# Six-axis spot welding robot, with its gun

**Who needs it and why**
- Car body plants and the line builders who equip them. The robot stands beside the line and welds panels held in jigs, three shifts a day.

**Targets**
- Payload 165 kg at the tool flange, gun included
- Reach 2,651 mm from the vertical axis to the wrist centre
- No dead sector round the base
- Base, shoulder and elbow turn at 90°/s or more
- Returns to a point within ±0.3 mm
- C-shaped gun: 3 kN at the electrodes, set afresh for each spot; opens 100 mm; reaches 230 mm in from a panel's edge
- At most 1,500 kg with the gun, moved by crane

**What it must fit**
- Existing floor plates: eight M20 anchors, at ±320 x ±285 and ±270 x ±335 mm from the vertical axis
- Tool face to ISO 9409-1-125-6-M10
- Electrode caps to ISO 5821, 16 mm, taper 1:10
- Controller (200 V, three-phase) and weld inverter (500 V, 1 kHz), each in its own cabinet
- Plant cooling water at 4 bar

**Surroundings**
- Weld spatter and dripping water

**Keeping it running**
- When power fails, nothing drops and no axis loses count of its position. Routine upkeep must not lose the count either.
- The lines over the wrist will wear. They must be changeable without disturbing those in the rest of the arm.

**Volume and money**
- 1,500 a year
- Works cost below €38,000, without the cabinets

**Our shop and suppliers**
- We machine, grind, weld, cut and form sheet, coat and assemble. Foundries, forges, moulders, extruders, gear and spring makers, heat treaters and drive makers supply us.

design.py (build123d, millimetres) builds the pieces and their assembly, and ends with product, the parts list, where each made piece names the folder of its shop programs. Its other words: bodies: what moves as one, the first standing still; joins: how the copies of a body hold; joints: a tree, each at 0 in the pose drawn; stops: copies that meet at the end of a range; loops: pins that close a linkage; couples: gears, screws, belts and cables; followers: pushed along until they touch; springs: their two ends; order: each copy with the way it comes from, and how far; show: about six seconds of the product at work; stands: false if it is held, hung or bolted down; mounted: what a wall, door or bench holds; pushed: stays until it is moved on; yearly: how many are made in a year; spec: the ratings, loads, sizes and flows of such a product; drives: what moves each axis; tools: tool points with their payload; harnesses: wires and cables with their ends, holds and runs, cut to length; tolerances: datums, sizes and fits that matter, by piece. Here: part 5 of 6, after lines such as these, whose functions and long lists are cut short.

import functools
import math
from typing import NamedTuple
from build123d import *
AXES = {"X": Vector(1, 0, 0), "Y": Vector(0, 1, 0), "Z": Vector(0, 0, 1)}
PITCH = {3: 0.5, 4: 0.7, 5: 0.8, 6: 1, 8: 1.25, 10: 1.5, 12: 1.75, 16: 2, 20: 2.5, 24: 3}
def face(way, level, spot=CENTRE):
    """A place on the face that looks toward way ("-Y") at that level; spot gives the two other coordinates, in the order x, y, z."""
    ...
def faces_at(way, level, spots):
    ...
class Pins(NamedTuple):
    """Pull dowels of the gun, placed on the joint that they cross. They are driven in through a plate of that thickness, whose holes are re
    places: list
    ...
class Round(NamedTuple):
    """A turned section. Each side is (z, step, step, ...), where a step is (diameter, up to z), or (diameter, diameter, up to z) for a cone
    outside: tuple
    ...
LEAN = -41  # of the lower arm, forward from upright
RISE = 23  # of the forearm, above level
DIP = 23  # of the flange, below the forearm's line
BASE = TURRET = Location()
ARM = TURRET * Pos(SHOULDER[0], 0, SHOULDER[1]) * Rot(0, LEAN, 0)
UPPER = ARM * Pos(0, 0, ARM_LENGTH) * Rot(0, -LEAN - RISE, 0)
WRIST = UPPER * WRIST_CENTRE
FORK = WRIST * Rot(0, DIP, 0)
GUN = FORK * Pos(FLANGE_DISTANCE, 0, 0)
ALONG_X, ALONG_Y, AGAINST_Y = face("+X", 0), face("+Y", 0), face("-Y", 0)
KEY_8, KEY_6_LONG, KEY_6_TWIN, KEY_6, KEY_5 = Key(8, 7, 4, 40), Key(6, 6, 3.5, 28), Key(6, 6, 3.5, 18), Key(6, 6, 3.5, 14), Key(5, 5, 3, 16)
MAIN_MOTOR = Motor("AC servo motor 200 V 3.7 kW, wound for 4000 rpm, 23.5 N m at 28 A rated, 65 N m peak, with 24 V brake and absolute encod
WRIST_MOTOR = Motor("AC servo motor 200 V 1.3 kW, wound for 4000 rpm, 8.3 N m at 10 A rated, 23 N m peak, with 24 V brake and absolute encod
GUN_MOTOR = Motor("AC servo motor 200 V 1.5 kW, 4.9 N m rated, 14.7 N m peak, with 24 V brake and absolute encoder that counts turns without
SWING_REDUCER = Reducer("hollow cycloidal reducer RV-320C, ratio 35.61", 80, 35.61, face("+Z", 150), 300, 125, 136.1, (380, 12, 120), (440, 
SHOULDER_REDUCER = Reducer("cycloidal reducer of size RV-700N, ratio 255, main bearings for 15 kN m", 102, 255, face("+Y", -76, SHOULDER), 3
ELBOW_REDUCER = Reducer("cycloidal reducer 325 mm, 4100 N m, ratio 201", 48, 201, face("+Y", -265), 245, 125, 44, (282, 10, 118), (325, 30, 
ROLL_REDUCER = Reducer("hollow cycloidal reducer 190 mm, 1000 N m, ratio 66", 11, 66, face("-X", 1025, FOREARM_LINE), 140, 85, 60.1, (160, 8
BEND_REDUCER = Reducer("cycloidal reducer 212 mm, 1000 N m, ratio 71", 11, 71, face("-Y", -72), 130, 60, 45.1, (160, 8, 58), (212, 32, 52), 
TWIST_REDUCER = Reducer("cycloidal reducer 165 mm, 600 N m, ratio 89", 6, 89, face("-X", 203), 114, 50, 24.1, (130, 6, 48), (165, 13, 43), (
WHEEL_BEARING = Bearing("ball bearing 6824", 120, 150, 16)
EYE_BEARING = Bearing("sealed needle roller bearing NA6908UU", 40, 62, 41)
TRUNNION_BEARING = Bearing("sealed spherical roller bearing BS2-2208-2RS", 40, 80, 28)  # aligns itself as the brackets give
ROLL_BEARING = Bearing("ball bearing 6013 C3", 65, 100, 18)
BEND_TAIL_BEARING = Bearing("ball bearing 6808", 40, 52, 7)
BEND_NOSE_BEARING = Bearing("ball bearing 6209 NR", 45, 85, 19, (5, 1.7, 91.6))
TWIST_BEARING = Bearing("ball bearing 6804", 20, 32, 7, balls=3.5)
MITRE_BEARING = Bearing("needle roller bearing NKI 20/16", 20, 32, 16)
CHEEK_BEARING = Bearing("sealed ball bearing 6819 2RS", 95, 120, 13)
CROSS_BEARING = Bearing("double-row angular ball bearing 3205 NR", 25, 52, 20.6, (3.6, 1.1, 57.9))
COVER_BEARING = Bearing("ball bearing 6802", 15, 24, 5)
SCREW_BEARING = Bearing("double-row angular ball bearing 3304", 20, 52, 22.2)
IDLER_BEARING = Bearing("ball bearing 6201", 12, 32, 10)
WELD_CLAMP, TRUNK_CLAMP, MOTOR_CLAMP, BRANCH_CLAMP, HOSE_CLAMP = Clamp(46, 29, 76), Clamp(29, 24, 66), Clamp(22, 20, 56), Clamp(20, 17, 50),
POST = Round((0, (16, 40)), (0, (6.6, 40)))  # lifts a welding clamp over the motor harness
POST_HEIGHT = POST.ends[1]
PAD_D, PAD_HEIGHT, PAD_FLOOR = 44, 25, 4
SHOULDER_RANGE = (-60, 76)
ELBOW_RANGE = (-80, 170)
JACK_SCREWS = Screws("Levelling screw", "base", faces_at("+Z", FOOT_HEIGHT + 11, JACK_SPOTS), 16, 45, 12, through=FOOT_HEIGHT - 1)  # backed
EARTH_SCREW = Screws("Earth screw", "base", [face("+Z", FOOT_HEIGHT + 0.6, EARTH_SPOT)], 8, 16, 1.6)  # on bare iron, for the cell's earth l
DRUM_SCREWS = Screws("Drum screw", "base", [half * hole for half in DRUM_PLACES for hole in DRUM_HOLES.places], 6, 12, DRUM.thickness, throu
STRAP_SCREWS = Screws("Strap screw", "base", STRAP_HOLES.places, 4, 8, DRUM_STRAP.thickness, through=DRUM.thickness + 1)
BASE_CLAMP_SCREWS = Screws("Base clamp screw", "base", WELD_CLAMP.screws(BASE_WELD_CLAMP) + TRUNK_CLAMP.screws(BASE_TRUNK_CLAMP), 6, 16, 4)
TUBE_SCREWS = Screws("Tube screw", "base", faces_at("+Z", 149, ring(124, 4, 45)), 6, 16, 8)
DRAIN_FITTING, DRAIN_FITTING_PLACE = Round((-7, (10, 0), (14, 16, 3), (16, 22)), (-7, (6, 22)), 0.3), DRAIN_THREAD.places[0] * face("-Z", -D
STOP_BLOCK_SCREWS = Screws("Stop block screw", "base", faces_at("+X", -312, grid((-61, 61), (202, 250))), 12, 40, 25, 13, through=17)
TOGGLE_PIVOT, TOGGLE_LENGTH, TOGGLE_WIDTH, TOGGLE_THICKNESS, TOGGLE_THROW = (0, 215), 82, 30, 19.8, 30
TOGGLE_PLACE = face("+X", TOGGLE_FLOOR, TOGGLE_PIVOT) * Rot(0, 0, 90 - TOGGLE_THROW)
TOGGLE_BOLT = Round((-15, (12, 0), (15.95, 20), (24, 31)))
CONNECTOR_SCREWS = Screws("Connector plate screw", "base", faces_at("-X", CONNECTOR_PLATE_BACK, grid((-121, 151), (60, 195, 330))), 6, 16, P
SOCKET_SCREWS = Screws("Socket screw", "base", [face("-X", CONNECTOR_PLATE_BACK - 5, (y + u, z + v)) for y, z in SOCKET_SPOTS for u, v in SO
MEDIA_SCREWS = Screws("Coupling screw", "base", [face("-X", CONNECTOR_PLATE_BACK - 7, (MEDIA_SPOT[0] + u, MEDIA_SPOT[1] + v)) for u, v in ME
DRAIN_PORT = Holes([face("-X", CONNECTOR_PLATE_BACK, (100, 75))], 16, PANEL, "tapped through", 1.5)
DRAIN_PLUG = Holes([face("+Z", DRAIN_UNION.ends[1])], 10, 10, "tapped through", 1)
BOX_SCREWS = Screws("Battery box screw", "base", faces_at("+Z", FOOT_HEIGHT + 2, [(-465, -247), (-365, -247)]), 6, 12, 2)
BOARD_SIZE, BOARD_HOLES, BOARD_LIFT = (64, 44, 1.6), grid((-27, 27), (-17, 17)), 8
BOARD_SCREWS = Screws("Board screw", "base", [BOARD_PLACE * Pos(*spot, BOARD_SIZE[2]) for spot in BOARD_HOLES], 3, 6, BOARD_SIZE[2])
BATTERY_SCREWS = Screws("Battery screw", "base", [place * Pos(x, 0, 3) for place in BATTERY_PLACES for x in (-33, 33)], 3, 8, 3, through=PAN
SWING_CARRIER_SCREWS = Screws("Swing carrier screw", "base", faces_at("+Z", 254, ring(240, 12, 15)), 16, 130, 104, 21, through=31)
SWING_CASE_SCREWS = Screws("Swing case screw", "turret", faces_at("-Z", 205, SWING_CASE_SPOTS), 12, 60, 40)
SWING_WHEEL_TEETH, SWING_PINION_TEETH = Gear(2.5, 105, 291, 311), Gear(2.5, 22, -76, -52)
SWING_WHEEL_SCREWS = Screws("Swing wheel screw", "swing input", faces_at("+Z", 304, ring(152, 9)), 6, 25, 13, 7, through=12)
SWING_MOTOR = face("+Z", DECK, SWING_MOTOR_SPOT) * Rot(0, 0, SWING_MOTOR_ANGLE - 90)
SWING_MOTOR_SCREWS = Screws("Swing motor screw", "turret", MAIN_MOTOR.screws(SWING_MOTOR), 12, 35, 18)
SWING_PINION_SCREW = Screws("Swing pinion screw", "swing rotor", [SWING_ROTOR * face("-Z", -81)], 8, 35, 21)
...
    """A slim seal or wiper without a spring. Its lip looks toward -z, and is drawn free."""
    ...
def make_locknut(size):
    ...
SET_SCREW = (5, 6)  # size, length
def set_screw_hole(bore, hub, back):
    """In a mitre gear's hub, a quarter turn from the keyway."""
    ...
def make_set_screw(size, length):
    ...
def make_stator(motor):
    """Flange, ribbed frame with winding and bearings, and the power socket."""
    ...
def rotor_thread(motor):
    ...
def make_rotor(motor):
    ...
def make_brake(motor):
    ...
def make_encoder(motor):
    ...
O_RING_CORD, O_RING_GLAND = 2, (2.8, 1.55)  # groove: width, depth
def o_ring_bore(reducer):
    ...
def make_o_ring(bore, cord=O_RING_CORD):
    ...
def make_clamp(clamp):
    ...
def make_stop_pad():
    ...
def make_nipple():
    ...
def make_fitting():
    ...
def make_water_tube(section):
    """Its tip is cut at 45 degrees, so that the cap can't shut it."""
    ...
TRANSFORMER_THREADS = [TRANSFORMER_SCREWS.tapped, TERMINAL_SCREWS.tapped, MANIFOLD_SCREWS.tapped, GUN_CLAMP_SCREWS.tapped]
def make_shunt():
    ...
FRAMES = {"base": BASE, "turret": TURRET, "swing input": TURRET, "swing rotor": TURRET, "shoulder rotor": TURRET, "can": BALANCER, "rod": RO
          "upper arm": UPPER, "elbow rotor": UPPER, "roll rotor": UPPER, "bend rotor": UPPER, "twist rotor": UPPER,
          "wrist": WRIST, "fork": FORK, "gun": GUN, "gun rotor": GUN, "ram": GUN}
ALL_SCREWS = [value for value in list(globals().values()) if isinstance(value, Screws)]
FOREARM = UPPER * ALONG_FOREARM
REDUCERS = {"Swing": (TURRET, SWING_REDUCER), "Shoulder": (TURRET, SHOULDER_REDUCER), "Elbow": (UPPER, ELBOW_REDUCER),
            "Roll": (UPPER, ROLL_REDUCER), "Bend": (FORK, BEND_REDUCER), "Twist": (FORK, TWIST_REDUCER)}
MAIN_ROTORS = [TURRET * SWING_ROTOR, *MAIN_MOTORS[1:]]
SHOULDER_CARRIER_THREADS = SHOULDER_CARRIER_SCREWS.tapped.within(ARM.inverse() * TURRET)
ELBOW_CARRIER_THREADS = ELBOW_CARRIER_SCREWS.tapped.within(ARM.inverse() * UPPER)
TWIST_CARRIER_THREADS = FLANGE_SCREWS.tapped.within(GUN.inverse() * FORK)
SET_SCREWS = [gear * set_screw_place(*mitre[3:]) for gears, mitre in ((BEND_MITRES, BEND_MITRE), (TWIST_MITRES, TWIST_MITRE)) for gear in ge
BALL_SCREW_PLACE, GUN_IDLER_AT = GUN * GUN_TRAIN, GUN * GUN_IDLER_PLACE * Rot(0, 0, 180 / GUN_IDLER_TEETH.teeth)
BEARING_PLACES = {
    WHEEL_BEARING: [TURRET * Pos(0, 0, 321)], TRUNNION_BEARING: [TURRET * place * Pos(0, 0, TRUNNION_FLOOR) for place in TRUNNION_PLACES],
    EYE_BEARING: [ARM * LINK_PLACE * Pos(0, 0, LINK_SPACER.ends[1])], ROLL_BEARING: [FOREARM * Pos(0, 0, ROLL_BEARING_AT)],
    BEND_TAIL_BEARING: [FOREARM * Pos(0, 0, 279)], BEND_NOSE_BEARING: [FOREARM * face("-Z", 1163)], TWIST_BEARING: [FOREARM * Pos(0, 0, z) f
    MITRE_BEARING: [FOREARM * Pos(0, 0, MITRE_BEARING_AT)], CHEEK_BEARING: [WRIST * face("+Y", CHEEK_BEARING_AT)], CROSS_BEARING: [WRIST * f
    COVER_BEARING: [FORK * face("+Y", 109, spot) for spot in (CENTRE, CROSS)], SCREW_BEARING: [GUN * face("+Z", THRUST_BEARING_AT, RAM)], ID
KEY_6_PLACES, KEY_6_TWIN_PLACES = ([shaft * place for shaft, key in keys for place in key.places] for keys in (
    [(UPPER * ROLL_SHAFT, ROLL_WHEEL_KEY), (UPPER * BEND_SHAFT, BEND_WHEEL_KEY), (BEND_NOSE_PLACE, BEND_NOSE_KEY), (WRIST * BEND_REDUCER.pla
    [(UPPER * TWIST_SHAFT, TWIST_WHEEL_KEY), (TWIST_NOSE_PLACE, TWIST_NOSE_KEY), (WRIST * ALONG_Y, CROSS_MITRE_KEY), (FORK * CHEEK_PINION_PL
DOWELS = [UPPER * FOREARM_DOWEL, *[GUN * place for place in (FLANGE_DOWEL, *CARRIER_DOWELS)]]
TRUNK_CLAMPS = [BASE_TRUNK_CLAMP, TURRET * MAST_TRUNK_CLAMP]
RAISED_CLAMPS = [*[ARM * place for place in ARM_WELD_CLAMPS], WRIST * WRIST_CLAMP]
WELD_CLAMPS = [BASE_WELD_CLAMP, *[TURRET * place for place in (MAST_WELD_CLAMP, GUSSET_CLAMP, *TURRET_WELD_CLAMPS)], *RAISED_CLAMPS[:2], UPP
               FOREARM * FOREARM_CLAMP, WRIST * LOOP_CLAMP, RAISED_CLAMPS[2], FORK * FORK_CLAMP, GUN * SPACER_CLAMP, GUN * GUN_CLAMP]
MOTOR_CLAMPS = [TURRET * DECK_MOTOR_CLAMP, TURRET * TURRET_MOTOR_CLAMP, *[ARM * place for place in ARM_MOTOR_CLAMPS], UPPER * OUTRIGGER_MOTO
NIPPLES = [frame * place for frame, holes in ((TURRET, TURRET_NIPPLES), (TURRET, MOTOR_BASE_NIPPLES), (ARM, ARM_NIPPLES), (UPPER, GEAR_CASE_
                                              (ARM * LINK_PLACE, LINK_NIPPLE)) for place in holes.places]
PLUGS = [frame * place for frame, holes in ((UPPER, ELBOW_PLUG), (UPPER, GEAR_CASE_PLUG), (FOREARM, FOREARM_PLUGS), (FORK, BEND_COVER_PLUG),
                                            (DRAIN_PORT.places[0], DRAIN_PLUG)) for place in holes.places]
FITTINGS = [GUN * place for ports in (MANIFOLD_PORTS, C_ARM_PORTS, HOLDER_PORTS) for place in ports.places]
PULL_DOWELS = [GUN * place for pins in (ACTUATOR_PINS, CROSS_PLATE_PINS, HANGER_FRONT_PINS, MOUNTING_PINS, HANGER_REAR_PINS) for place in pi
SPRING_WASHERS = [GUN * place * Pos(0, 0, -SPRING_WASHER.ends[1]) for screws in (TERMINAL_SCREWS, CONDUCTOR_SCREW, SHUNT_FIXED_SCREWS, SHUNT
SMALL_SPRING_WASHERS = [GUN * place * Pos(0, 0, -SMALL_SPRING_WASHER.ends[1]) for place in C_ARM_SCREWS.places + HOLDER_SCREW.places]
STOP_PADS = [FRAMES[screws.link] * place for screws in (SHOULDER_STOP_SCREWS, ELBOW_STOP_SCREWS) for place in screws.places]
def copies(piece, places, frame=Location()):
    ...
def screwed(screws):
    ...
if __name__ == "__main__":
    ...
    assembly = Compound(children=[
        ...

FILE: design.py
        GUN * Pos(*STOP_ROD_SPOT, 0) * make_stop_rod(),  # Stop rod-1
        GUN * Pos(*STOP_ROD_SPOT, 0) * make_stop_rod_bush(),  # Stop rod bush-1
        GUN * Pos(*RAM, 0) * make_ram_cup(),  # Ram cup-1
        GUN * Pos(*RAM, 0) * make_holder_bush(),  # Holder bush-1
        GUN * Pos(*RAM, HOLDER_BUSH.ends[0]) * make_large_washer(),  # Large washer-2
        *copies(turned(RAM_DOWEL), faces_at("+Z", 0, RAM_DOWEL_SPOTS), GUN),  # Ram dowel
        GUN * RAM_WIPER_PLACE * make_sealing_ring(*RAM_WIPER),  # Ram wiper-1
        GUN * ROD_WIPER_PLACE * make_sealing_ring(*ROD_WIPER),  # Rod wiper-1
        BALL_SCREW_PLACE * turned(BALL_SCREW, keys=[GUN_WHEEL_KEY]),  # Ball screw-1
        BALL_SCREW_PLACE * turned(BALL_NUT),  # Ball nut-1
        *copies(make_inner_ring(SCREW_BEARING), BEARING_PLACES[SCREW_BEARING]),  # Thrust bearing inner
        *copies(make_outer_ring(SCREW_BEARING), BEARING_PLACES[SCREW_BEARING]),  # Thrust bearing outer
        BALL_SCREW_PLACE * make_gun_wheel(),  # Gun wheel-1
        BALL_SCREW_PLACE * Pos(0, 0, GUN_WHEEL_TEETH.end) * make_locknut(20),  # Locknut M20-2
        GUN_IDLER_AT * make_gun_idler(),  # Gun idler-1
        GUN_IDLER_AT * make_idler_pin(),  # Idler pin-1
        *copies(make_inner_ring(IDLER_BEARING), BEARING_PLACES[IDLER_BEARING]),  # Idler bearing inner
        *copies(make_outer_ring(IDLER_BEARING), BEARING_PLACES[IDLER_BEARING]),  # Idler bearing outer
        GUN_IDLER_AT * turned(IDLER_WASHER),  # Idler washer-1
        GUN * GUN_ROTOR * make_gun_pinion(),  # Gun pinion-1
        GUN * make_gun_case(),  # Gun case-1
        GUN * make_gun_lid(),  # Gun lid-1
        GUN * GUN_MOTOR_PLACE * make_stator(GUN_MOTOR),  # Gun stator-1
        GUN * GUN_ROTOR * make_rotor(GUN_MOTOR),  # Gun rotor-1
        GUN * GUN_MOTOR_PLACE * make_brake(GUN_MOTOR),  # Gun brake-1
        GUN * GUN_MOTOR_PLACE * make_encoder(GUN_MOTOR),  # Gun encoder-1
        GUN * make_electrode_holder(),  # Electrode holder-1
        GUN * Pos(*ELECTRODE, 0) * make_adapter(),  # Adapter-1
        GUN * UPPER_ELECTRODE * make_upper_shank(),  # Upper shank-1
        GUN * LOWER_ELECTRODE * make_lower_shank(),  # Lower shank-1
        *copies(make_electrode_cap(), [UPPER_ELECTRODE, LOWER_ELECTRODE], GUN),  # Electrode cap
        GUN * UPPER_ELECTRODE * make_water_tube(UPPER_WATER_TUBE),  # Upper water tube-1
        GUN * LOWER_ELECTRODE * make_water_tube(LOWER_WATER_TUBE),  # Lower water tube-1
        GUN * HORN_PLACE * make_horn(),  # Horn-1
        GUN * make_c_arm(),  # C arm-1
        GUN * make_channel_cover(),  # Channel cover-1
        *copies(make_set_screw(10, 8), HORN_PLUGS.places, GUN),  # Water plug
        *copies(make_insulator(), [Pos(0, y, 0) for y in (-ACTUATOR_HALF, C_ARM_HALF)], GUN),  # Insulator
        *copies(make_insulating_bush(), C_ARM_BUSHES, GUN),  # Insulating bush
        *copies(turned(TANG_DOWEL), faces_at("+Y", -TANG_DOWEL.ends[1] / 2, C_ARM_STATIONS), GUN),  # Tang dowel
        *copies(make_dowel_bush(), C_ARM_PADS, GUN),  # Dowel bush
        *copies(make_pad_liner(), C_ARM_PADS, GUN),  # Pad liner
        *copies(make_clamp_pad(), [place * Pos(0, 0, PAD_LINER_THICKNESS) for place in C_ARM_PADS], GUN),  # Clamp pad
        *copies(turned(SMALL_SPRING_WASHER), SMALL_SPRING_WASHERS),  # Small conical washer
        GUN * make_fixed_conductor(),  # Fixed conductor-1
        GUN * make_moving_conductor(),  # Moving conductor-1
        GUN * make_shunt(),  # Shunt-1
        *copies(make_shunt_plate(), SHUNT_ENDS, GUN),  # Shunt plate
        *copies(turned(SPRING_WASHER), SPRING_WASHERS),  # Conical washer
        GUN * make_manifold(),  # Manifold-1
        *copies(make_fitting(), FITTINGS),  # Water fitting
        *copies(make_o_ring(*PORT_RING), [place * Pos(0, 0, -PORT_GLAND[1] / 2) for place in MANIFOLD_GLANDS.places + HORN_GLANDS.places], GUN),  # Port O ring
        *copies(make_key(KEY_8), [rotor * MAIN_MOTOR.key.place for rotor in MAIN_ROTORS]),  # Key 8x40
        *copies(make_key(KEY_6_LONG), [*[rotor * WRIST_MOTOR.key.place for rotor in WRIST_ROTORS], ROLL_REDUCER.place * ROLL_INPUT_KEY.place], UPPER),  # Key 6x28
        *copies(make_key(KEY_6), KEY_6_PLACES),  # Key 6x14
        *copies(make_key(KEY_6_TWIN), KEY_6_TWIN_PLACES),  # Key 6x18
        GUN * GUN_ROTOR * GUN_MOTOR.key.place * make_key(KEY_5),  # Key 5x16-1
        *copies(turned(Round((0, (10, 20)), edge=1)), [place * Pos(0, 0, -10) for place in DOWELS]),  # Dowel
        *copies(make_stop_pad(), STOP_PADS),  # Stop pad
        *copies(make_nipple(), NIPPLES),  # Grease nipple
        *copies(make_set_screw(10, 8), PLUGS),  # Grease plug
        *copies(make_clamp(WELD_CLAMP), WELD_CLAMPS),  # Weld clamp
        *copies(make_clamp(TRUNK_CLAMP), TRUNK_CLAMPS),  # Trunk clamp
        TURRET * DECK_BRANCH_CLAMP * make_clamp(BRANCH_CLAMP),  # Branch clamp-1
        GUN * SIDE_CLAMP * make_clamp(HOSE_CLAMP),  # Hose clamp-1
        *copies(make_clamp(MOTOR_CLAMP), MOTOR_CLAMPS),  # Motor clamp
        *copies(turned(POST), [screw * Pos(0, 0, -WELD_CLAMP.foot - POST_HEIGHT) for screw in WELD_CLAMP.screws(*RAISED_CLAMPS)]),  # Clamp post
        *screwed(JACK_SCREWS),  # Levelling screw
        *screwed(EARTH_SCREW),  # Earth screw
        *screwed(DRUM_SCREWS),  # Drum screw
        *screwed(STRAP_SCREWS),  # Strap screw
        *screwed(STOP_BLOCK_SCREWS),  # Stop block screw
        *screwed(BASE_CLAMP_SCREWS),  # Base clamp screw
        *screwed(TUBE_SCREWS),  # Tube screw
        *screwed(CONNECTOR_SCREWS),  # Connector plate screw
        *screwed(SOCKET_SCREWS),  # Socket screw
        *screwed(MEDIA_SCREWS),  # Coupling screw
        *screwed(BOX_SCREWS),  # Battery box screw
        *screwed(BOARD_SCREWS),  # Board screw
        *screwed(BATTERY_SCREWS),  # Battery screw
        *screwed(SWING_CARRIER_SCREWS),  # Swing carrier screw
        *screwed(SWING_CASE_SCREWS),  # Swing case screw
        *screwed(SWING_WHEEL_SCREWS),  # Swing wheel screw
        *screwed(SWING_MOTOR_SCREWS),  # Swing motor screw
        *screwed(SWING_PINION_SCREW),  # Swing pinion screw
        *screwed(TURRET_PLATE_SCREWS),  # Turret plate screw
        *screwed(TURRET_CLAMP_SCREWS),  # Turret clamp screw
        *screwed(DECK_CLAMP_SCREWS),  # Deck clamp screw
        *screwed(MAST_SCREWS),  # Mast screw
        *screwed(MAST_CLAMP_SCREWS),  # Mast clamp screw
        *screwed(GUSSET_CLAMP_SCREWS),  # Gusset clamp screw
        *screwed(SHOULDER_STOP_SCREWS),  # Shoulder stop screw
        *screwed(MOTOR_BASE_SCREWS),  # Motor base screw
        *screwed(SHOULDER_CASE_SCREWS),  # Shoulder case screw
        *screwed(SHOULDER_MOTOR_SCREWS),  # Shoulder motor screw
        *screwed(SHOULDER_INPUT_SCREW),  # Shoulder input screw
        *screwed(SHOULDER_CARRIER_SCREWS),  # Shoulder carrier screw
        *screwed(FRONT_PLATE_SCREWS),  # Front plate screw
        *screwed(TAIL_CAP_SCREWS),  # Tail cap screw
        *screwed(EYE_SCREW),  # Eye lock screw
        *screwed(TRUNNION_SCREWS),  # Trunnion screw
        *screwed(LINK_SCREWS),  # Link pin screw
        *screwed(LOWER_PLATE_SCREWS),  # Lower plate screw
        *screwed(UPPER_PLATE_SCREWS),  # Upper plate screw
        *screwed(ARM_POST_SCREWS),  # Arm post screw
        *screwed(ARM_CLAMP_SCREWS),  # Arm clamp screw
        *screwed(ELBOW_CARRIER_SCREWS),  # Elbow carrier screw

        *screwed(ELBOW_CASE_SCREWS),  # Elbow case screw
        *screwed(ELBOW_MOTOR_SCREWS),  # Elbow motor screw
        *screwed(ELBOW_INPUT_SCREW),  # Elbow input screw
        *screwed(ELBOW_STOP_SCREWS),  # Elbow stop screw
        *screwed(OUTRIGGER_SCREWS),  # Outrigger screw
        *screwed(OUTRIGGER_CLAMP_SCREWS),  # Outrigger clamp screw
        *screwed(CHIN_SCREWS),  # Chin bracket screw
        *screwed(CHIN_CLAMP_SCREWS),  # Chin clamp screw
        *screwed(JUNCTION_SCREWS),  # Junction screw
        *screwed(JUNCTION_PLUG_SCREWS),  # Junction plug screw
        *screwed(WRIST_MOTOR_SCREWS),  # Wrist motor screw
        *screwed(ROLL_PINION_SCREW),  # Roll pinion screw
        *screwed(BEND_PINION_SCREW),  # Bend pinion screw
        *screwed(TWIST_PINION_SCREW),  # Twist pinion screw
        *screwed(FOREARM_SCREWS),  # Forearm screw
        *screwed(CARTRIDGE_SCREWS),  # Cartridge screw
        *screwed(FOREARM_CLAMP_SCREWS),  # Forearm clamp screw
        *screwed(ROLL_CASE_SCREWS),  # Roll case screw
        *screwed(SLEEVE_SCREWS),  # Sleeve screw
        *screwed(BAND_SCREWS),  # Band screw
        *screwed(ROLL_CARRIER_SCREWS),  # Roll carrier screw
        *screwed(BEND_CARRIER_SCREWS),  # Bend carrier screw
        *screwed(WRIST_TRUNNION_SCREWS),  # Wrist trunnion screw
        *screwed(BEND_CASE_SCREWS),  # Bend case screw
        *screwed(BEND_COVER_SCREWS),  # Bend cover screw
        *screwed(GEAR_COVER_SCREWS),  # Gear cover screw
        *screwed(TWIST_CASE_SCREWS),  # Twist case screw
        *screwed(FLANGE_SCREWS),  # Flange screw
        *screwed(ROLL_BRACKET_SCREWS),  # Roll bracket screw
        *screwed(LOOP_CLAMP_SCREWS),  # Loop clamp screw
        *screwed(WRIST_POST_SCREWS),  # Wrist post screw
        *screwed(BEND_BRACKET_SCREWS),  # Bend bracket screw
        *screwed(FORK_CLAMP_SCREWS),  # Fork clamp screw
        *screwed(SPACER_SCREWS),  # Spacer screw
        *screwed(SPACER_CLAMP_SCREWS),  # Spacer clamp screw
        *screwed(MOUNTING_SCREWS),  # Mounting screw
        *screwed(HANGER_REAR_SCREWS),  # Hanger rear screw
        *screwed(TRANSFORMER_SCREWS),  # Transformer screw
        *screwed(HANGER_FRONT_SCREWS),  # Hanger front screw
        *screwed(GUN_CLAMP_SCREWS),  # Gun clamp screw
        *screwed(SIDE_CLAMP_SCREWS),  # Hose clamp screw
        *screwed(CROSS_PLATE_SCREWS),  # Cross plate screw
        *screwed(ACTUATOR_SCREWS),  # Actuator screw
        *screwed(ACTUATOR_COVER_SCREWS),  # Actuator cover screw
        *screwed(RAM_GUIDE_SCREWS),  # Ram guide screw
        *screwed(IDLER_SCREW),  # Idler screw
        *screwed(GUN_PINION_SCREW),  # Gun pinion screw
        *screwed(GUN_CASE_SCREWS),  # Gun case screw
        *screwed(GUN_MOTOR_SCREWS),  # Gun motor screw
        *screwed(GUN_LID_SCREWS),  # Gun lid screw
        *screwed(HOLDER_SCREW),  # Holder screw
        *screwed(HORN_SCREWS),  # Horn screw
        *screwed(C_ARM_SCREWS),  # C arm screw
        *screwed(TERMINAL_SCREWS),  # Terminal screw
        *screwed(CONDUCTOR_SCREW),  # Conductor screw
        *screwed(SHUNT_FIXED_SCREWS),  # Shunt fixed screw
        *screwed(SHUNT_MOVING_SCREWS),  # Shunt moving screw
        *screwed(MANIFOLD_SCREWS),  # Manifold screw
    ])


# ---------------------------------------------------------------- pieces

GREY, BLUE_GREY, BLACK, GREEN = "#b4c0c9 paint", "#748ca5 paint", "#17181a paint", "#a3cfc6 paint"
IRON, GEAR_STEEL, STEEL, ALUMINIUM = "ductile iron", "case-hardening steel 16MnCr5", "structural steel S355", "aluminium 6061-T6"


def made(material, finish, *names):
    return {name: {"folder": name.lower().replace(" ", "_"), "material": material, "finish": finish} for name in names}


def bought(title, finish="steel", material="steel", **more):
    return {"bought": title, "finish": finish, "material": material, **more}


def thread(male, d, pitch, start, end):
    return {"male": male, "d": d, "pitch": pitch, "from": [0, 0, start], "to": [0, 0, end]}


def threads(*sets, within=Location()):
    return [{"male": False, "d": holes.d, "pitch": holes.pitch, "from": point(place), "to": point(place, 0, 0, -holes.depth)} for holes in sets for place in holes.within(within).places]


def point(frame, *offset):
    return [round(value, 3) for value in (frame * Pos(*offset)).position]


def way(frame, *direction):
    return [round(value, 6) for value in (frame * Pos(*(direction or (0, 0, 1)))).position - frame.position]


def motor_pieces(name, motor):
    shares = {"stator": 0.62, "rotor": 0.22, "brake": 0.13, "encoder": 0.03}
    pieces = {f"{name} {part}": bought(motor.title, BLACK, grams=round(1000 * share * motor.kg)) for part, share in shares.items()}
    pieces[f"{name} rotor"] |= {"finish": "steel", "threads": threads(rotor_thread(motor))}
    return pieces


def reducer_pieces(name, reducer):
    pieces = {f"{name} {part}": bought(reducer.title, GREY, grams=round(1000 * share * reducer.kg)) for part, share in (("case", 0.27), ("carrier", 0.58))}
    pieces |= {f"{name} main bearing": bought(reducer.title), f"{name} input": bought(reducer.title), f"{name} seal": bought(reducer.title, "black rubber", "rubber NBR")}
    return pieces | {f"{name} O ring": bought(f"ORING {o_ring_bore(reducer):g}x{O_RING_CORD}", "black rubber", "rubber NBR")}


BEARINGS = {"Wheel": WHEEL_BEARING, "Trunnion": TRUNNION_BEARING, "Eye": EYE_BEARING, "Roll": ROLL_BEARING, "Tail": BEND_TAIL_BEARING, "Nose": BEND_NOSE_BEARING,
            "Twist": TWIST_BEARING, "Mitre": MITRE_BEARING, "Cheek": CHEEK_BEARING, "Cross": CROSS_BEARING, "Cover": COVER_BEARING, "Thrust": SCREW_BEARING, "Idler": IDLER_BEARING}
PAINTED_OVER = ("Shoulder c", "Elbow c", "Roll c", "Bend c", "Twist c", "Motor base", "Front plate", "Tail cap", "Trunnion", "Gear cover")
PIECES = {
    **made("cast iron", BLUE_GREY, "Base"),
    **made(IRON, GREY, "Turret", "Motor base", "Balancer can", "Front plate", "Lower arm", "Elbow housing", "Wrist base"),
    **made("aluminium A356", BLACK, "Gun spacer"),
    **made("aluminium A356", GREY, "Forearm", "Bend body", "Gear cover"),
    **made(ALUMINIUM, GREY, "Bend cover"),
    **made("steel DC01", BLUE_GREY, "Drum half", "Drum strap", "Connector plate"),
    **made("steel DC01", GREY, "Right sleeve", "Left sleeve", "Sleeve band"),
    **made("steel DC01", "zinc steel", "Actuator cover"),
    **made(STEEL, "zinc steel", "Stop block", "Stop toggle", "Shunt plate", "Clamp pad"),
    **made("steel DC01", BLACK, "Battery box"),
    **made(STEEL, BLACK, "Cable mast", "Turret plate", "Lower plate", "Upper plate", "Outrigger", "Chin bracket"),
    **made("mild steel S235", BLACK, "Roll bracket", "Roll rib"),
    **made(STEEL, GREY, "Bend bracket"),
    **made(GEAR_STEEL, "steel", "Swing wheel", "Swing pinion", "Roll pinion", "Bend pinion", "Twist pinion", "Roll wheel", "Bend wheel", "Twist wheel",
           "Cheek wheel", "Cheek pinion", "Gun wheel", "Gun idler", "Gun pinion"),
    **made(STEEL, "steel", "Cable tube", "Roll tail", "Roll tube", "Roll socket", "Bend tail", "Bend tube", "Bend nose", "Twist tail", "Twist tube", "Twist nose",
           "Piston", "Rod tube", "Rod plug", "Guide tube"),
    **made("steel C45", "blackened steel", "Large washer", "Small washer", "Link spacer", "Cheek spacer", "Twist spacer", "Mitre spacer", "Bearing cartridge", "Wrist trunnion", "Cross shaft", "Idler pin", "Tool flange", "Rod eye"),
    **made("steel C45", "zinc steel", "Trunnion pin", "Link pin", "Tail cap"),
    **made("steel C45", "chrome", "Ram"),
    **made("hardened shaft steel", "steel", "Stop rod"),
    **made("phosphor bronze", "bronze", "Guide ring", "Piston bush", "Ram guide", "Ram bush"),
    **made(ALUMINIUM, GREEN, "Mounting plate", "Hanger plate"),
    **made(ALUMINIUM, "aluminium", "Bearing sleeve", "Cross plate", "Side plate", "Actuator housing", "Gun case", "Gun lid"),
    **made("copper", "copper", "Electrode holder", "Adapter", "Upper shank", "Lower shank", "Electrode cap", "Horn", "Fixed conductor", "Moving conductor"),
    **made("brass CC754S", "brass", "C arm"),
    **made("brass C360", "brass", "Manifold"),
    **made("brass C260", "brass", "Channel cover"),
    **made("acetal (POM)", "white plastic", "Tube rim"),
    **made("phenolic laminate", "#6b4a2b plastic", "Insulator", "Insulating bush", "Dowel bush", "Pad liner", "Ram cup", "Holder bush", "Stop rod bush"),
    **made("spring steel", BLACK, "Outer spring", "Inner spring"),
    **made("FR4", "green plastic", "Battery board"),
    **motor_pieces("Main", MAIN_MOTOR), **motor_pieces("Wrist", WRIST_MOTOR), **motor_pieces("Gun", GUN_MOTOR),
    **{piece: entry for name, (_, reducer) in REDUCERS.items() for piece, entry in reducer_pieces(name, reducer).items()},
    **{f"{name} bearing {part}": bought(f"{b.title}, {b.bore} x {b.d} x {b.width}") for name, b in BEARINGS.items() for part in ("inner", "outer")},
    **{f"Locknut M{size}": bought(f"self-locking shaft nut DIN 981 M{size}x{pitch}", threads=[thread(False, size, pitch, 0, width)]) for size, (pitch, _, width) in LOCKNUTS.items()},
    **{f"Key {key.width}x{key.length}": bought(f"parallel key DIN 6885 A {key.width}x{key.height}x{key.length}") for key in (KEY_8, KEY_6_LONG, KEY_6_TWIN, KEY_6, KEY_5)},
    **{screws.name: {"bought": f"ISO4762 M{screws.size}x{screws.length}", "finish": GREY if screws.name.startswith(PAINTED_OVER) else "zinc steel"} for screws in ALL_SCREWS},
    **{f"{name} clamp": bought(f"rubber-lined saddle cable clamp {clamp.bore} mm", "zinc steel") for name, clamp in (("Weld", WELD_CLAMP), ("Trunk", TRUNK_CLAMP), ("Motor", MOTOR_CLAMP), ("Branch", BRANCH_CLAMP), ("Hose", HOSE_CLAMP))},
    "Bend mitre gear": bought("matched set of hardened mitre gears, module 2.5, 32 teeth, bore 45", threads=threads(set_screw_hole(*BEND_MITRE[3:]))),
    "Twist mitre gear": bought("matched set of hardened mitre gears, module 2, 24 teeth, bore 20 with two keyways", threads=threads(set_screw_hole(*TWIST_MITRE[3:]))),
    "Set screw": {"bought": "ISO4026 M{}x{}".format(*SET_SCREW)},
    "Ball screw": bought("ball screw 25 x 10 with threaded nut", threads=[thread(True, 20, 1, 256, 247)]),
    "Ball nut": bought("ball screw 25 x 10 with threaded nut", threads=[thread(True, 35, 1.5, BALL_NUT.ends[0], RAM_TUBE.ends[1])]),
    "Transformer": bought("water-cooled 1 kHz welding transformer 500 V 90 kVA with rectifier, thermostat and sealed sockets", GREY, grams=30000, threads=threads(*TRANSFORMER_THREADS)),
    "Shunt": bought("laminated copper shunt 600 mm2, of 0.2 mm leaves", "copper", "copper"),
    "Tang dowel": {"bought": "ISO2338 16x90"},
    "Ram dowel": bought("zirconia dowel 6 m6 x 20", "white ceramic", "ceramic", grams=3.4),
    "Small conical washer": bought("conical washer DIN 6796 M8, 18 x 2", "zinc steel"),
    "Conical washer": bought("conical washer DIN 6796 M10, 23 x 2.5", "zinc steel"),
    "Pull dowel": bought(f"hardened dowel with M5 puller thread ISO 8735 {Pins.d} m6 x {Pins.length}"),
    "Toggle bolt": bought("shoulder screw ISO 7379 16 x 20, M12", threads=[thread(True, 12, PITCH[12], 0, TOGGLE_BOLT.ends[0])]),
    "Edge trim": bought("rubber U edge trim for 5 mm sheet", "black rubber", "rubber EPDM"),
    "Drain fitting": bought("push-in fitting M10x1 for 8 mm hose, with sealant", "brass", "brass", threads=[thread(True, 10, 1, 0, DRAIN_FITTING.ends[0])]),
    "Drain union": bought("push-in bulkhead union M16x1.5 for 8 mm hose, with M10x1 port", "brass", "brass", threads=[thread(True, DRAIN_PORT.d, DRAIN_PORT.pitch, 0, -8), *threads(DRAIN_PLUG)]),
    "Water plug": bought("brass socket plug DIN 906 M10x1, with sealant", "brass", "brass", threads=[thread(True, 10, 1, 0, -8)]),
    **{f"Junction {half}": bought(f"angled multi-coupling, {half} half: 4 water, 1 air, 5 x 70 A weld power, servo and signal", BLACK, "aluminium", grams=grams) for half, grams in (("socket", 900), ("plug", 400))},
    "Earth washer": {"bought": "ISO7089 M8"},
    "Idler washer": bought("large washer ISO 7093 M6, 18 x 1.6", "zinc steel"),
    "Levelling nut": {"bought": "ISO4035 M16"},
    "Grommet": bought("long snap-in grommet for a 20 mm hole", "black rubber", "rubber NBR"),
    "Upper water tube": bought("PTFE tube 5 x 3.5, 257 long", "white plastic", "PTFE"),
    "Lower water tube": bought("PTFE tube 5 x 3.5, 150 long", "white plastic", "PTFE"),
    "Water fitting": bought("push-in fitting M8x1 for 8 mm hose, with sealing ring", "brass", "brass", threads=[thread(True, 8, 1, 0, -5)]),
    "Port O ring": bought("ORING {:g}x{:g}".format(*PORT_RING), "black rubber", "rubber EPDM"),
    "Sleeve O ring": bought(f"ORING {SLEEVE_GLAND[0]:g}x{O_RING_CORD}", "black rubber", "rubber NBR"),
    "Tube seal": bought("radial lip seal 105 x 130 x 12", "black rubber", "rubber NBR"),
    "Shaft seal": bought("radial lip seal 74 x 90 x 7", "black rubber", "rubber FKM"),
    "Socket seal": bought("radial lip seal 75 x 95 x 10", "black rubber", "rubber FKM"),
    "Nose seal": bought("radial lip seal {} x {} x {}".format(*BEND_NOSE_SEAL), "black rubber", "rubber FKM"),
    "Tail seal": bought("slim lip seal G {} x {} x {}".format(*BEND_TAIL_SEAL), "black rubber", "rubber NBR"),
    "Inner seal": bought("slim lip seal G {} x {} x {}".format(*TWIST_SHAFT_SEAL), "black rubber", "rubber NBR"),
    "Ram wiper": bought("metal-cased wiper seal with spatter scraper {} x {} x {}".format(*RAM_WIPER), "black rubber", "rubber FKM"),
    "Rod wiper": bought("wiper seal {} x {} x {}".format(*ROD_WIPER), "black rubber", "rubber FKM"),
    "Grease nipple": bought("grease nipple DIN 71412 A M10x1", "zinc steel", threads=[thread(True, 10, 1, 0, -6)]),
    "Grease plug": bought("socket plug DIN 906 M10x1", "zinc steel", threads=[thread(True, 10, 1, 0, -8)]),
    "Stop pad": bought(f"stop buffer {PAD_D} x {PAD_HEIGHT}, urethane on a steel bush", "black rubber"),
    "Clamp post": bought("spacer sleeve 16 x 6.6 x 40", "zinc steel"),
    "Dowel": {"bought": "ISO2338 10x20"},
    "Socket": bought("heavy-duty bulkhead socket, size 16 B, with a frame for 10, 16 and 40 A crimp modules", "aluminium", "aluminium", grams=260),
    "Media coupling": bought("bulkhead multi-coupling: 4 water, 1 air, 5 x 70 A weld power, servo and signal", "aluminium", "aluminium", grams=1100),
    "Battery": bought("lithium battery pack 3.6 V 2 Ah in a screw-on holder, with leads", "black plastic", "PP", grams=30),
    "Board post": bought("hexagon standoff M3 x 8, male and female", "brass", "brass", threads=[thread(True, 3, 0.5, 0, -3), thread(False, 3, 0.5, BOARD_LIFT, 2)]),
}
PIECES["Swing input"]["threads"] = threads(SWING_WHEEL_SCREWS.tapped)
PIECES["Junction socket"]["threads"] = threads(JUNCTION_PLUG_SCREWS.tapped, within=JUNCTION_PLACE)
PIECES["Rod plug"]["threads"] = [thread(True, EYE_THREAD.d, EYE_THREAD.pitch, ROD_PLUG.ends[1], 340)]
PIECES["Rod eye"]["threads"] = threads(EYE_THREAD)
PIECES["Shoulder carrier"]["threads"] = threads(SHOULDER_CARRIER_THREADS, within=SHOULDER_REDUCER.place)
PIECES["Elbow carrier"]["threads"] = threads(ELBOW_CARRIER_THREADS, within=ELBOW_REDUCER.place)
PIECES["Twist carrier"]["threads"] = threads(TWIST_CARRIER_THREADS, within=TWIST_REDUCER.place)
PIECES["Bend case"]["threads"] = threads(BEND_COVER_SCREWS.tapped, within=BEND_REDUCER.place)


# ---------------------------------------------------------------- bodies and joins


def each(name, *numbers):
    return [f"{name}-{number}" for number in numbers]


def one(*names):
    """Copies by name; the first of a piece goes without its number."""
    return [name if "-" in name or name[0] == "@" else f"{name}-1" for name in names]


def all_of(screws):
    return each(screws.name, *range(1, len(screws.places) + 1))


def motor_frame(kind, number=1):
    return [f"{kind} {part}-{number}" for part in ("stator", "brake", "encoder")]


def reducer_case(name):
    return one(f"{name} case", f"{name} seal", *each(f"{name} main bearing", 1, 2))


BODIES = {
    "base": ["Base"],
    "toggle": ["Stop toggle"],
    "turret": ["Turret", "Turret plate", "Cable mast", "Motor base", "Tube seal", "Wheel bearing outer", *reducer_case("Swing"), "Swing O ring", *reducer_case("Shoulder"), "Shoulder O ring",
               *motor_frame("Main", 1), *motor_frame("Main", 2), *each("Trunnion pin", 1, 2), *each("Stop pad", 1, 2), *each("Grease nipple", 1, 2, 3, 4),
               *each("Trunnion bearing inner", 1, 2), "Trunk clamp-2", *each("Weld clamp", 2, 3, 4, 5), *each("Motor clamp", 1, 2), "Branch clamp"],
    "swing input": ["Swing input", "Swing wheel", "Wheel bearing inner"],
    "swing rotor": ["Main rotor-1", "Swing pinion", "Large washer", "Key 8x40-1"],
    "shoulder rotor": ["Main rotor-2", "Shoulder input", "Key 8x40-2"],
    "can": ["Balancer can", "Front plate", "Guide ring", "Tail cap", "Guide tube", *each("Trunnion bearing outer", 1, 2), "Outer spring", "Inner spring"],
    "rod": ["Piston", "Piston bush", "Rod tube", "Rod plug", "Rod eye", "Eye bearing outer"],
    "lower arm": ["Lower arm", "Lower plate", "Upper plate", "Link pin", "Link spacer", "Eye bearing inner", "Shoulder carrier", "Elbow carrier",
                  *each("Grease nipple", 5, 6, 9), *each("Weld clamp", 6, 7), *each("Motor clamp", 3, 4), *each("Clamp post", 1, 2, 3, 4)],
    "upper arm": ["Elbow housing", "Forearm", "Right sleeve", "Left sleeve", "Outrigger", "Chin bracket", "Shaft seal", "Socket seal", "Bearing cartridge", "Roll bearing outer", "Dowel-1",
                  *each("Sleeve band", 1, 2), "Edge trim", "Junction socket", "Junction plug",
                  *reducer_case("Elbow"), "Elbow O ring", *reducer_case("Roll"), "Roll O ring", *motor_frame("Main", 3), *[part for k in (1, 2, 3) for part in motor_frame("Wrist", k)],
                  *each("Stop pad", 3, 4), "Grease nipple-7", *each("Grease plug", 1, 2, 3, 4), *each("Weld clamp", 8, 9, 10), *each("Motor clamp", 5, 6)],
    "elbow rotor": ["Main rotor-3", "Elbow input", "Key 8x40-3"],
    "roll rotor": ["Wrist rotor-1", "Roll pinion", "Small washer-1", "Key 6x28-1"],
    "bend rotor": ["Wrist rotor-2", "Bend pinion", "Small washer-2", "Key 6x28-2"],
    "twist rotor": ["Wrist rotor-3", "Twist pinion", "Small washer-3", "Key 6x28-3"],
    "roll shaft": ["Roll tube", "Roll tail", "Roll socket", "Roll wheel", "Roll input", "Locknut M65", "Roll bearing inner", "Tail bearing outer", "Tail seal", "Key 6x14-1", "Key 6x28-4"],
    "bend shaft": ["Bend tube", "Bend tail", "Bend nose", "Bend wheel", "Bend mitre gear-1", "Set screw-1", "Locknut M40", "Tail bearing inner", "Nose bearing inner",
                   *each("Twist bearing outer", 1, 2), "Mitre bearing outer", *each("Inner seal", 1, 2), *each("Key 6x14", 2, 3)],
    "twist shaft": ["Twist tube", "Twist tail", "Twist nose", "Twist spacer", "Mitre spacer", "Twist wheel", "Twist mitre gear-1", "Set screw-3", "Locknut M20-1",
                    *each("Twist bearing inner", 1, 2), "Mitre bearing inner", *each("Key 6x18", 1, 2, 3, 4)],
    "wrist": ["Wrist base", "Wrist trunnion", "Cheek spacer", "Bearing sleeve", "Nose seal", "Sleeve O ring", "Grease plug-6", "Roll bracket", "Roll rib", "Roll carrier", "Bend carrier", "Nose bearing outer", "Cheek bearing inner", "Cross bearing outer-1",
              *each("Weld clamp", 11, 12), *each("Clamp post", 5, 6)],
    "bend input": ["Bend input", "Bend mitre gear-2", "Set screw-2", "Key 6x14-4"],
    "cross shaft": ["Cross shaft", "Cheek wheel", "Twist mitre gear-2", "Locknut M25", "Cross bearing inner-1", "Cover bearing inner-1", "Set screw-4", *each("Key 6x14", 5, 6), *each("Key 6x18", 5, 6)],
    "fork": ["Bend body", "Bend cover", "Gear cover", "Bend bracket", "Cheek bearing outer", "Cross bearing outer-2", *each("Cover bearing outer", 1, 2), *each("Grease plug", 5, 7, 8), "Grease nipple-8", "Weld clamp-13",
             *reducer_case("Bend"), "Bend O ring", *reducer_case("Twist"), "Twist O ring"],
    "cheek pinion": ["Cheek pinion", "Twist mitre gear-3", "Cross bearing inner-2", "Cover bearing inner-2", "Set screw-5", *each("Key 6x18", 7, 8)],
    "twist input": ["Twist input", "Twist mitre gear-4", "Set screw-6", *each("Key 6x18", 9, 10)],
    "gun": ["Tool flange", "Twist carrier", "Gun spacer", *each("Dowel", 2, 3, 4), *each("Weld clamp", 14, 15), "Hose clamp", "Mounting plate", "Transformer", "Cross plate", "Actuator housing", "Ram guide", "Ram bush", "Gun case", "Gun lid",
            "Thrust bearing outer", "Idler pin", "Idler washer", "Idler bearing inner", *motor_frame("Gun"), "C arm", "Horn", "Lower shank", "Lower water tube", "Electrode cap-2",
            "Fixed conductor", "Moving conductor", "Shunt", "Manifold", *each("Hanger plate", 1, 2), *each("Side plate", 1, 2), *each("Insulator", 1, 2),
            *each("Insulating bush", *range(1, 9)), *each("Small conical washer", *range(1, 9)), *each("Port O ring", *range(1, 7)), *each("Water fitting", *range(1, 7)), *each("Water plug", 1, 2),
            *each("Tang dowel", 1, 2), *[copy for name in ("Dowel bush", "Pad liner", "Clamp pad") for copy in each(name, 1, 2, 3, 4)], "Ram wiper", "Rod wiper",
            "Channel cover", "Actuator cover", "Stop rod bush", "Shunt plate-1", *each("Conical washer", *range(1, 7)), *each("Pull dowel", *range(1, len(PULL_DOWELS) + 1))],
    "ram": ["Ram", "Ball nut", "Stop rod", "Electrode holder", "Adapter", "Upper shank", "Upper water tube", "Electrode cap-1", *each("Water fitting", 7, 8),
            "Ram cup", "Holder bush", "Large washer-2", "Small conical washer-9", *each("Ram dowel", 1, 2), "Shunt plate-2", *each("Conical washer", 7, 8)],
    "ball screw": ["Ball screw", "Gun wheel", "Locknut M20-2", "Thrust bearing inner", "Key 6x14-7"],
    "gun idler": ["Gun idler", "Idler bearing outer"],
    "gun rotor": ["Gun rotor", "Gun pinion", "Small washer-4", "Key 5x16"],
}
BODIES = {body: one(*names) + [copy for screws in ALL_SCREWS if screws.link == body for copy in all_of(screws)] for body, names in BODIES.items()}

PRESSED_RINGS = {
    "inner": [("Wheel", 1, "Swing input"), ("Roll", 1, "Roll tail"), ("Tail", 1, "Bend tail"), ("Nose", 1, "Bend nose"), ("Twist", 1, "Twist tail"), ("Twist", 2, "Twist nose"), ("Mitre", 1, "Twist nose"),
              ("Cheek", 1, "Wrist trunnion"), ("Cross", 1, "Cross shaft"), ("Cross", 2, "Cheek pinion"), ("Cover", 1, "Cross shaft"), ("Cover", 2, "Cheek pinion")],
    "outer": [("Eye", 1, "Rod eye"), ("Trunnion", 1, "Balancer can"), ("Trunnion", 2, "Balancer can"), ("Thrust", 1, "Gun case"), ("Idler", 1, "Gun idler"),
              ("Roll", 1, "Bearing cartridge")]}  # both its rings, for which it has C3 clearance
PINNED = 4 * ["Actuator housing"] + 2 * ["Side plate-1"] + 2 * ["Side plate-2"] + 4 * ["Cross plate"] + 2 * ["Gun spacer"] + 4 * ["Mounting plate"]
PRESSED = [
    *[(f"{name} bearing {ring_name}-{number}", seat) for ring_name, rings in PRESSED_RINGS.items() for name, number, seat in rings],
    *[(f"Pull dowel-{k + 1}", piece) for k, piece in enumerate(PINNED)],
    ("Grommet", "Base"), ("Tube seal", "Turret"), ("Shaft seal", "Forearm"), ("Socket seal", "Forearm"), ("Dowel-1", "Elbow housing"), ("Dowel-2", "Tool flange"),
    *[(f"{name}-{k}", seat) for name, numbers, seat in (("Dowel", (3, 4), "Twist carrier"), ("Tang dowel", (1, 2), "C arm"), ("Ram dowel", (1, 2), "Ram")) for k in numbers],
    ("Tail seal", "Roll tail"), ("Nose seal", "Bearing sleeve"), ("Inner seal-1", "Bend tail"), ("Inner seal-2", "Bend nose"), ("Ram wiper", "Ram guide"), ("Rod wiper", "Ram guide"),
    ("Guide ring", "Front plate"), ("Guide tube", "Tail cap"), ("Piston bush", "Piston"), ("Stop rod bush", "Ram guide"),
    ("Ram bush", "Actuator housing"), ("Idler pin", "Gun case"), ("Stop rod", "Electrode holder"), ("Adapter", "Electrode holder"), ("Upper shank", "Adapter"), ("Lower shank", "Horn"),
    ("Electrode cap-1", "Upper shank"), ("Electrode cap-2", "Lower shank"), ("Upper water tube", "Electrode holder"), ("Lower water tube", "Horn")]
WELDED = [("Piston", "Rod tube"), ("Rod plug", "Rod tube"), ("Roll tail", "Roll tube"), ("Roll socket", "Roll tube"), ("Roll rib", "Roll bracket"), ("Drum strap", "Drum half-2"),
          ("Bend tail", "Bend tube"), ("Bend nose", "Bend tube"), ("Twist tail", "Twist tube"), ("Twist nose", "Twist tube")]
GLUED = [("Twist bearing outer-2", "Bend nose"), ("Mitre bearing outer", "Bend nose"), ("Cross bearing outer-1", "Wrist trunnion"), ("Cheek bearing outer", "Bend body"),  # with retaining compound, as their inner rings are pressed
         ("Edge trim", "Sleeve band-1")]
JOINS = [[*one(*pair), kind] for kind, pairs in (("press", PRESSED), ("weld", WELDED), ("glue", GLUED), ("solder", [("Channel cover", "C arm")]), ("clamp", [("Horn", "C arm")]),
                                                ("snap", [("Tube rim", "Cable tube")])) for pair in pairs]

# ---------------------------------------------------------------- joints and drives


def joint(name, on, place, moves=None, kind="hinge", **more):
    return {"name": name, "type": kind, "on": on, "moves": moves or name, "at": point(place), "axis": way(place), **more}


def geared(follows, drive, ratio, *between, **more):
    return {"follows": follows, "drive": drive, "ratio": ratio, "between": one(*between), **more}


def spur(follower, driver):
    return -driver.teeth / follower.teeth


def servo(name, kind, number, rated, peak, speed, **more):
    return {"joint": name, "by": [f"{kind} stator-{number}", f"{kind} rotor-{number}"], "rated": rated, "peak": peak, "speed": speed, "brake": True, **more}


RAM_RESERVE = RAM_GUIDE_ENDS[0] - RAM_CUP.ends[1]  # the gun opens so much further

JOINTS = [
    joint("swing", "base", Pos(0, 0, 210), "turret", range=[-180, 180]),
    joint("shoulder", "turret", TURRET * ALONG_SHOULDER, "lower arm", range=[angle - LEAN for angle in SHOULDER_RANGE]),
    joint("elbow", "lower arm", UPPER * face("-Y", -200), "upper arm", range=[angle - LEAN - RISE for angle in ELBOW_RANGE]),
    joint("roll", "upper arm", FOREARM * Pos(0, 0, 980), "wrist", range=[-205, 205]),
    joint("bend", "wrist", WRIST * ALONG_Y, "fork", range=[-120 - DIP, 120 - DIP]),
    joint("twist", "fork", FORK * face("+X", 180), "gun", range=[-200, 200]),
    joint("squeeze", "gun", GUN * face("-Z", RAM_GUIDE_ENDS[1], RAM), "ram", "slide", range=[-RAM_RESERVE, TIP_GAP]),
    joint("toggle", "base", TOGGLE_PLACE * Pos(0, 0, TOGGLE_THICKNESS / 2), range=[0, 2 * TOGGLE_THROW]),
    joint("can", "turret", TURRET * TRUNNION_PLACES[1]),
    joint("rod", "can", BALANCER, kind="slide"),
    joint("swing input", "turret", Pos(0, 0, 300)),
    joint("swing rotor", "turret", TURRET * SWING_MOTOR),
    joint("shoulder rotor", "turret", TURRET * SHOULDER_MOTOR),
    joint("elbow rotor", "upper arm", UPPER * ELBOW_MOTOR),
    *[joint(f"{name} shaft", "upper arm", FOREARM * Pos(0, 0, GEAR_CASE_FRONT)) for name in ("roll", "bend", "twist")],
    *[joint(f"{name} rotor", "upper arm", UPPER * place) for name, place in zip(("roll", "bend", "twist"), WRIST_MOTORS)],
    joint("bend input", "fork", FORK * BEND_REDUCER.place),
    joint("cross shaft", "fork", FORK * face("+Y", CHEEK_FLOOR)),
    joint("cheek pinion", "fork", FORK * face("+Y", CHEEK_FLOOR, CROSS)),
    joint("twist input", "fork", FORK * face("+X", 180)),
    joint("ball screw", "gun", BALL_SCREW_PLACE * Pos(0, 0, GUN_CASE_FLOOR)),
    joint("gun idler", "gun", GUN_IDLER_AT * Pos(0, 0, GUN_CASE_FLOOR)),
    joint("gun rotor", "gun", GUN * face("+Z", ACTUATOR_ENDS[1], GUN_MOTOR_SPOT)),
]
# The nested shafts make a differential: the bend shaft also turns with the roll, the twist shaft with roll and bend. Each couple has its main drive only
COUPLES = [
    geared("swing input", "swing", -SWING_REDUCER.ratio, "Swing input", "Swing carrier", unit=True),
    geared("swing rotor", "swing input", spur(SWING_PINION_TEETH, SWING_WHEEL_TEETH), "Swing pinion", "Swing wheel"),
    geared("shoulder rotor", "shoulder", SHOULDER_REDUCER.ratio, "Shoulder input", "Shoulder carrier", unit=True),
    geared("elbow rotor", "elbow", ELBOW_REDUCER.ratio, "Elbow input", "Elbow carrier", unit=True),
    geared("roll shaft", "roll", ROLL_REDUCER.ratio, "Roll input", "Roll carrier", unit=True),
    geared("roll rotor", "roll shaft", -spur(ROLL_PINION_TEETH, ROLL_TEETH), "Roll pinion", "Roll wheel"),
    geared("bend input", "bend", BEND_REDUCER.ratio, "Bend input", "Bend carrier", unit=True),
    geared("bend shaft", "bend input", 1 - 1 / BEND_REDUCER.ratio, *each("Bend mitre gear", 1, 2)),  # less the turn of the fork itself
    geared("bend rotor", "bend shaft", -spur(BEND_PINION_TEETH, BEND_TEETH), "Bend pinion", "Bend wheel"),
    geared("twist input", "twist", TWIST_REDUCER.ratio, "Twist input", "Twist carrier", unit=True),
    geared("cheek pinion", "twist input", -1, *each("Twist mitre gear", 3, 4)),
    geared("cross shaft", "cheek pinion", spur(CHEEK_WHEEL_TEETH, CHEEK_PINION_TEETH), "Cheek wheel", "Cheek pinion"),
    geared("twist shaft", "cross shaft", 1, *each("Twist mitre gear", 1, 2)),
    geared("twist rotor", "twist shaft", -spur(TWIST_PINION_TEETH, TWIST_TEETH), "Twist pinion", "Twist wheel"),
    geared("ball screw", "squeeze", 360 / BALL_LEAD, "Ball screw", "Ball nut", unit=True),
    geared("gun idler", "ball screw", spur(GUN_IDLER_TEETH, GUN_WHEEL_TEETH), "Gun idler", "Gun wheel"),
    geared("gun rotor", "gun idler", spur(GUN_PINION_TEETH, GUN_IDLER_TEETH), "Gun pinion", "Gun idler"),
]
# Rated: the motor's continuous torque through its gearing, at 85% at most. Peak: within the reducer's limit for starting and stopping.
# At full stretch the balancer takes 5.7 of the 9.7 kN m off the shoulder.
DRIVES = [
    servo("swing", "Main", 1, 3100, 7800, 110), servo("shoulder", "Main", 2, 5090, 10500, 94), servo("elbow", "Main", 3, 4000, 7800, 110),
    servo("roll", "Wrist", 1, 921, 2400, 175), servo("bend", "Wrist", 2, 921, 2500, 150, **{"with": "roll"}), servo("twist", "Wrist", 3, 490, 1450, 240, **{"with": "bend"}),
    servo("squeeze", "Gun", 1, 3600, 6000, 300),  # after the friction of gears, screw and guides
]
SHOW = [
    {"move": {"swing": -35, "shoulder": 66, "elbow": 28, "bend": -38}, "seconds": 1.5},
    {"move": {"squeeze": TIP_GAP}, "seconds": 0.45}, {"move": {"squeeze": 0}, "seconds": 0.45},
    {"move": {"swing": 30, "shoulder": 45, "elbow": 20, "roll": 60, "bend": 25, "twist": -75}, "seconds": 1.4},
    {"move": {"squeeze": TIP_GAP}, "seconds": 0.45}, {"move": {"squeeze": 0}, "seconds": 0.45},
    {"move": {"swing": 0, "shoulder": 0, "elbow": 0, "roll": 0, "bend": 0, "twist": 0}, "seconds": 1.4},
]

# ---------------------------------------------------------------- order of assembly


def first(*names):
    return [{"put": one(*names)}]


def put(frame, side, travel, *names):
    """One step for each copy, or list of copies, which comes from that side ("-Y") of a frame."""
    direction = way(frame, *(AXES[side[1]] * (1 if side[0] == "+" else -1)))
    return [{"put": one(*name) if isinstance(name, list) else one(name), "from": direction, "travel": travel} for name in names]


def tighten(*sets, singly=False, room=2):
    """One step for each direction in a set of screws, or for each screw."""
    steps = {}
    for screws in sets:
        for copy, place in zip(all_of(screws), screws.places):
            direction = way(FRAMES[screws.link] * place)
            steps.setdefault(copy if singly else (screws.name, *direction), {"put": [], "from": direction, "travel": screws.length + min(screws.sink, 25) + room})["put"].append(copy)
    return list(steps.values())


def seated(name, places, *numbers, side="+Z", travel=20):
    return [step for number in numbers for step in put(places[number - 1], side, travel, f"{name}-{number}")]


def group(name, *runs):
    return [{"group": name, "steps": [step for run in runs for step in run]}]


def bearing(name, number=1):
    return [f"{name} bearing inner-{number}", f"{name} bearing outer-{number}"]


def reducer(name, *more):
    frame, unit = REDUCERS[name]
    return first(*reducer_case(name), f"{name} carrier", *more) + put(frame * unit.place, "-Z" if unit is BEND_REDUCER else "+Z", 70, f"{name} O ring")


def motor(name, kind, number, rotor, key, screw, *hub):
    """A motor with its key and gear, drawn on by the centre screw."""
    return group(f"{name} motor", first(*motor_frame(kind, number), f"{kind} rotor-{number}"), put(rotor, "+X", 10, key), put(rotor, "-Z", 70, *hub), tighten(screw))


def key_6(*numbers):
    return seated("Key 6x14", KEY_6_PLACES, *numbers, side="+X", travel=6)


def twin_keys(pair):
    return seated("Key 6x18", KEY_6_TWIN_PLACES, 2 * pair - 1, 2 * pair, side="+X", travel=6)


def set_screw(number):
    return seated("Set screw", SET_SCREWS, number, travel=8)


def weld_clamps(*numbers):
    return seated("Weld clamp", WELD_CLAMPS, *numbers)


def nipples(*numbers):
    return seated("Grease nipple", NIPPLES, *numbers)


def pull_dowels(first_one, last_one):
    return seated("Pull dowel", PULL_DOWELS, *range(first_one, last_one + 1), travel=45)


BUILD_BASE = [
    first("Base"), put(BASE, "-Z", 20, "Drain fitting"), put(BASE, "+Z", 30, "Cable tube"), tighten(TUBE_SCREWS), put(BASE, "-Y", 40, "Grommet"),
    weld_clamps(1), put(BASE, "+Z", 20, "Trunk clamp-1"), tighten(BASE_CLAMP_SCREWS),
    group("swing stop", first("Stop block"), put(BASE, "+X", 40, "Stop toggle", "Toggle bolt")), put(BASE, "+X", 20, "@swing stop"), tighten(STOP_BLOCK_SCREWS),
    group("swing reducer", reducer("Swing", "Swing input")), put(BASE, "+Z", 240, "@swing reducer"), tighten(SWING_CARRIER_SCREWS),
    put(BASE, "+Z", 100, "Swing wheel"), tighten(SWING_WHEEL_SCREWS), group("turret", first("Turret"), put(BASE, "-Z", 120, "Tube seal")),
    put(BASE, "+Z", 140, bearing("Wheel"), "@turret"), tighten(SWING_CASE_SCREWS, singly=True),
    motor("swing", "Main", 1, MAIN_ROTORS[0], "Key 8x40-1", SWING_PINION_SCREW, "Swing pinion", "Large washer"), put(TURRET, "+Z", 110, "@swing motor"), tighten(SWING_MOTOR_SCREWS),
    [{"put": one("Tube rim"), "path": [[0, 0, 40], [0, BALANCER_PLANE, 0], [0, 0, 600]]}], put(TURRET, "+Z", 20, "Motor clamp-1", "Branch clamp"), tighten(DECK_CLAMP_SCREWS),
    put(TURRET, "-Y", 20, "Cable mast"), tighten(MAST_SCREWS), weld_clamps(2, 3), seated("Trunk clamp", TRUNK_CLAMPS, 2), tighten(MAST_CLAMP_SCREWS, GUSSET_CLAMP_SCREWS),
]
BUILD_SHOULDER = [
    group("shoulder reducer", reducer("Shoulder"), put(TURRET, "+Y", 40, "Motor base"), tighten(SHOULDER_CASE_SCREWS)),
    put(TURRET, "+Y", 150, "@shoulder reducer"), tighten(MOTOR_BASE_SCREWS), nipples(1, 2, 3, 4),
    motor("shoulder", "Main", 2, MAIN_ROTORS[1], "Key 8x40-2", SHOULDER_INPUT_SCREW, "Shoulder input"), put(TURRET, "+Y", 220, "@shoulder motor"), tighten(SHOULDER_MOTOR_SCREWS),
    seated("Stop pad", STOP_PADS, 1, 2), tighten(SHOULDER_STOP_SCREWS), put(ARM, "-Y", 70, "Lower arm"), tighten(SHOULDER_CARRIER_SCREWS),
    group("balancer",
          group("guide", first("Tail cap"), put(ROD, "+Z", 40, "Guide tube")),
          group("rod", first("Piston"), put(ROD, "+Z", 40, "Rod tube", "Rod plug"), put(ROD, "-Z", 40, "Piston bush")),
          group("front plate", first("Front plate"), put(ROD, "-Z", 60, "Guide ring")),
          group("eye", first("Rod eye"), put(ROD, "+Y", 50, bearing("Eye"))),
          first("Balancer can"), *[put(place, "+Z", 30, bearing("Trunnion", k + 1)) for k, place in enumerate(TRUNNION_PLACES)], put(ROD, "-Z", 200, "@guide"), tighten(TAIL_CAP_SCREWS),
          put(ROD, "+Z", 640, "@rod", "Inner spring", "Outer spring", "@front plate"), tighten(FRONT_PLATE_SCREWS), put(ROD, "+Z", 50, "@eye"), tighten(EYE_SCREW)),
    put(ARM, "-Y", 110, "Link spacer"), put(ROD, "-Z", 250, "@balancer"), seated("Trunnion pin", TRUNNION_PLACES, 1, 2, travel=65), tighten(TRUNNION_SCREWS),
    put(ARM, "-Y", 140, "Link pin"), tighten(LINK_SCREWS), nipples(9),
]
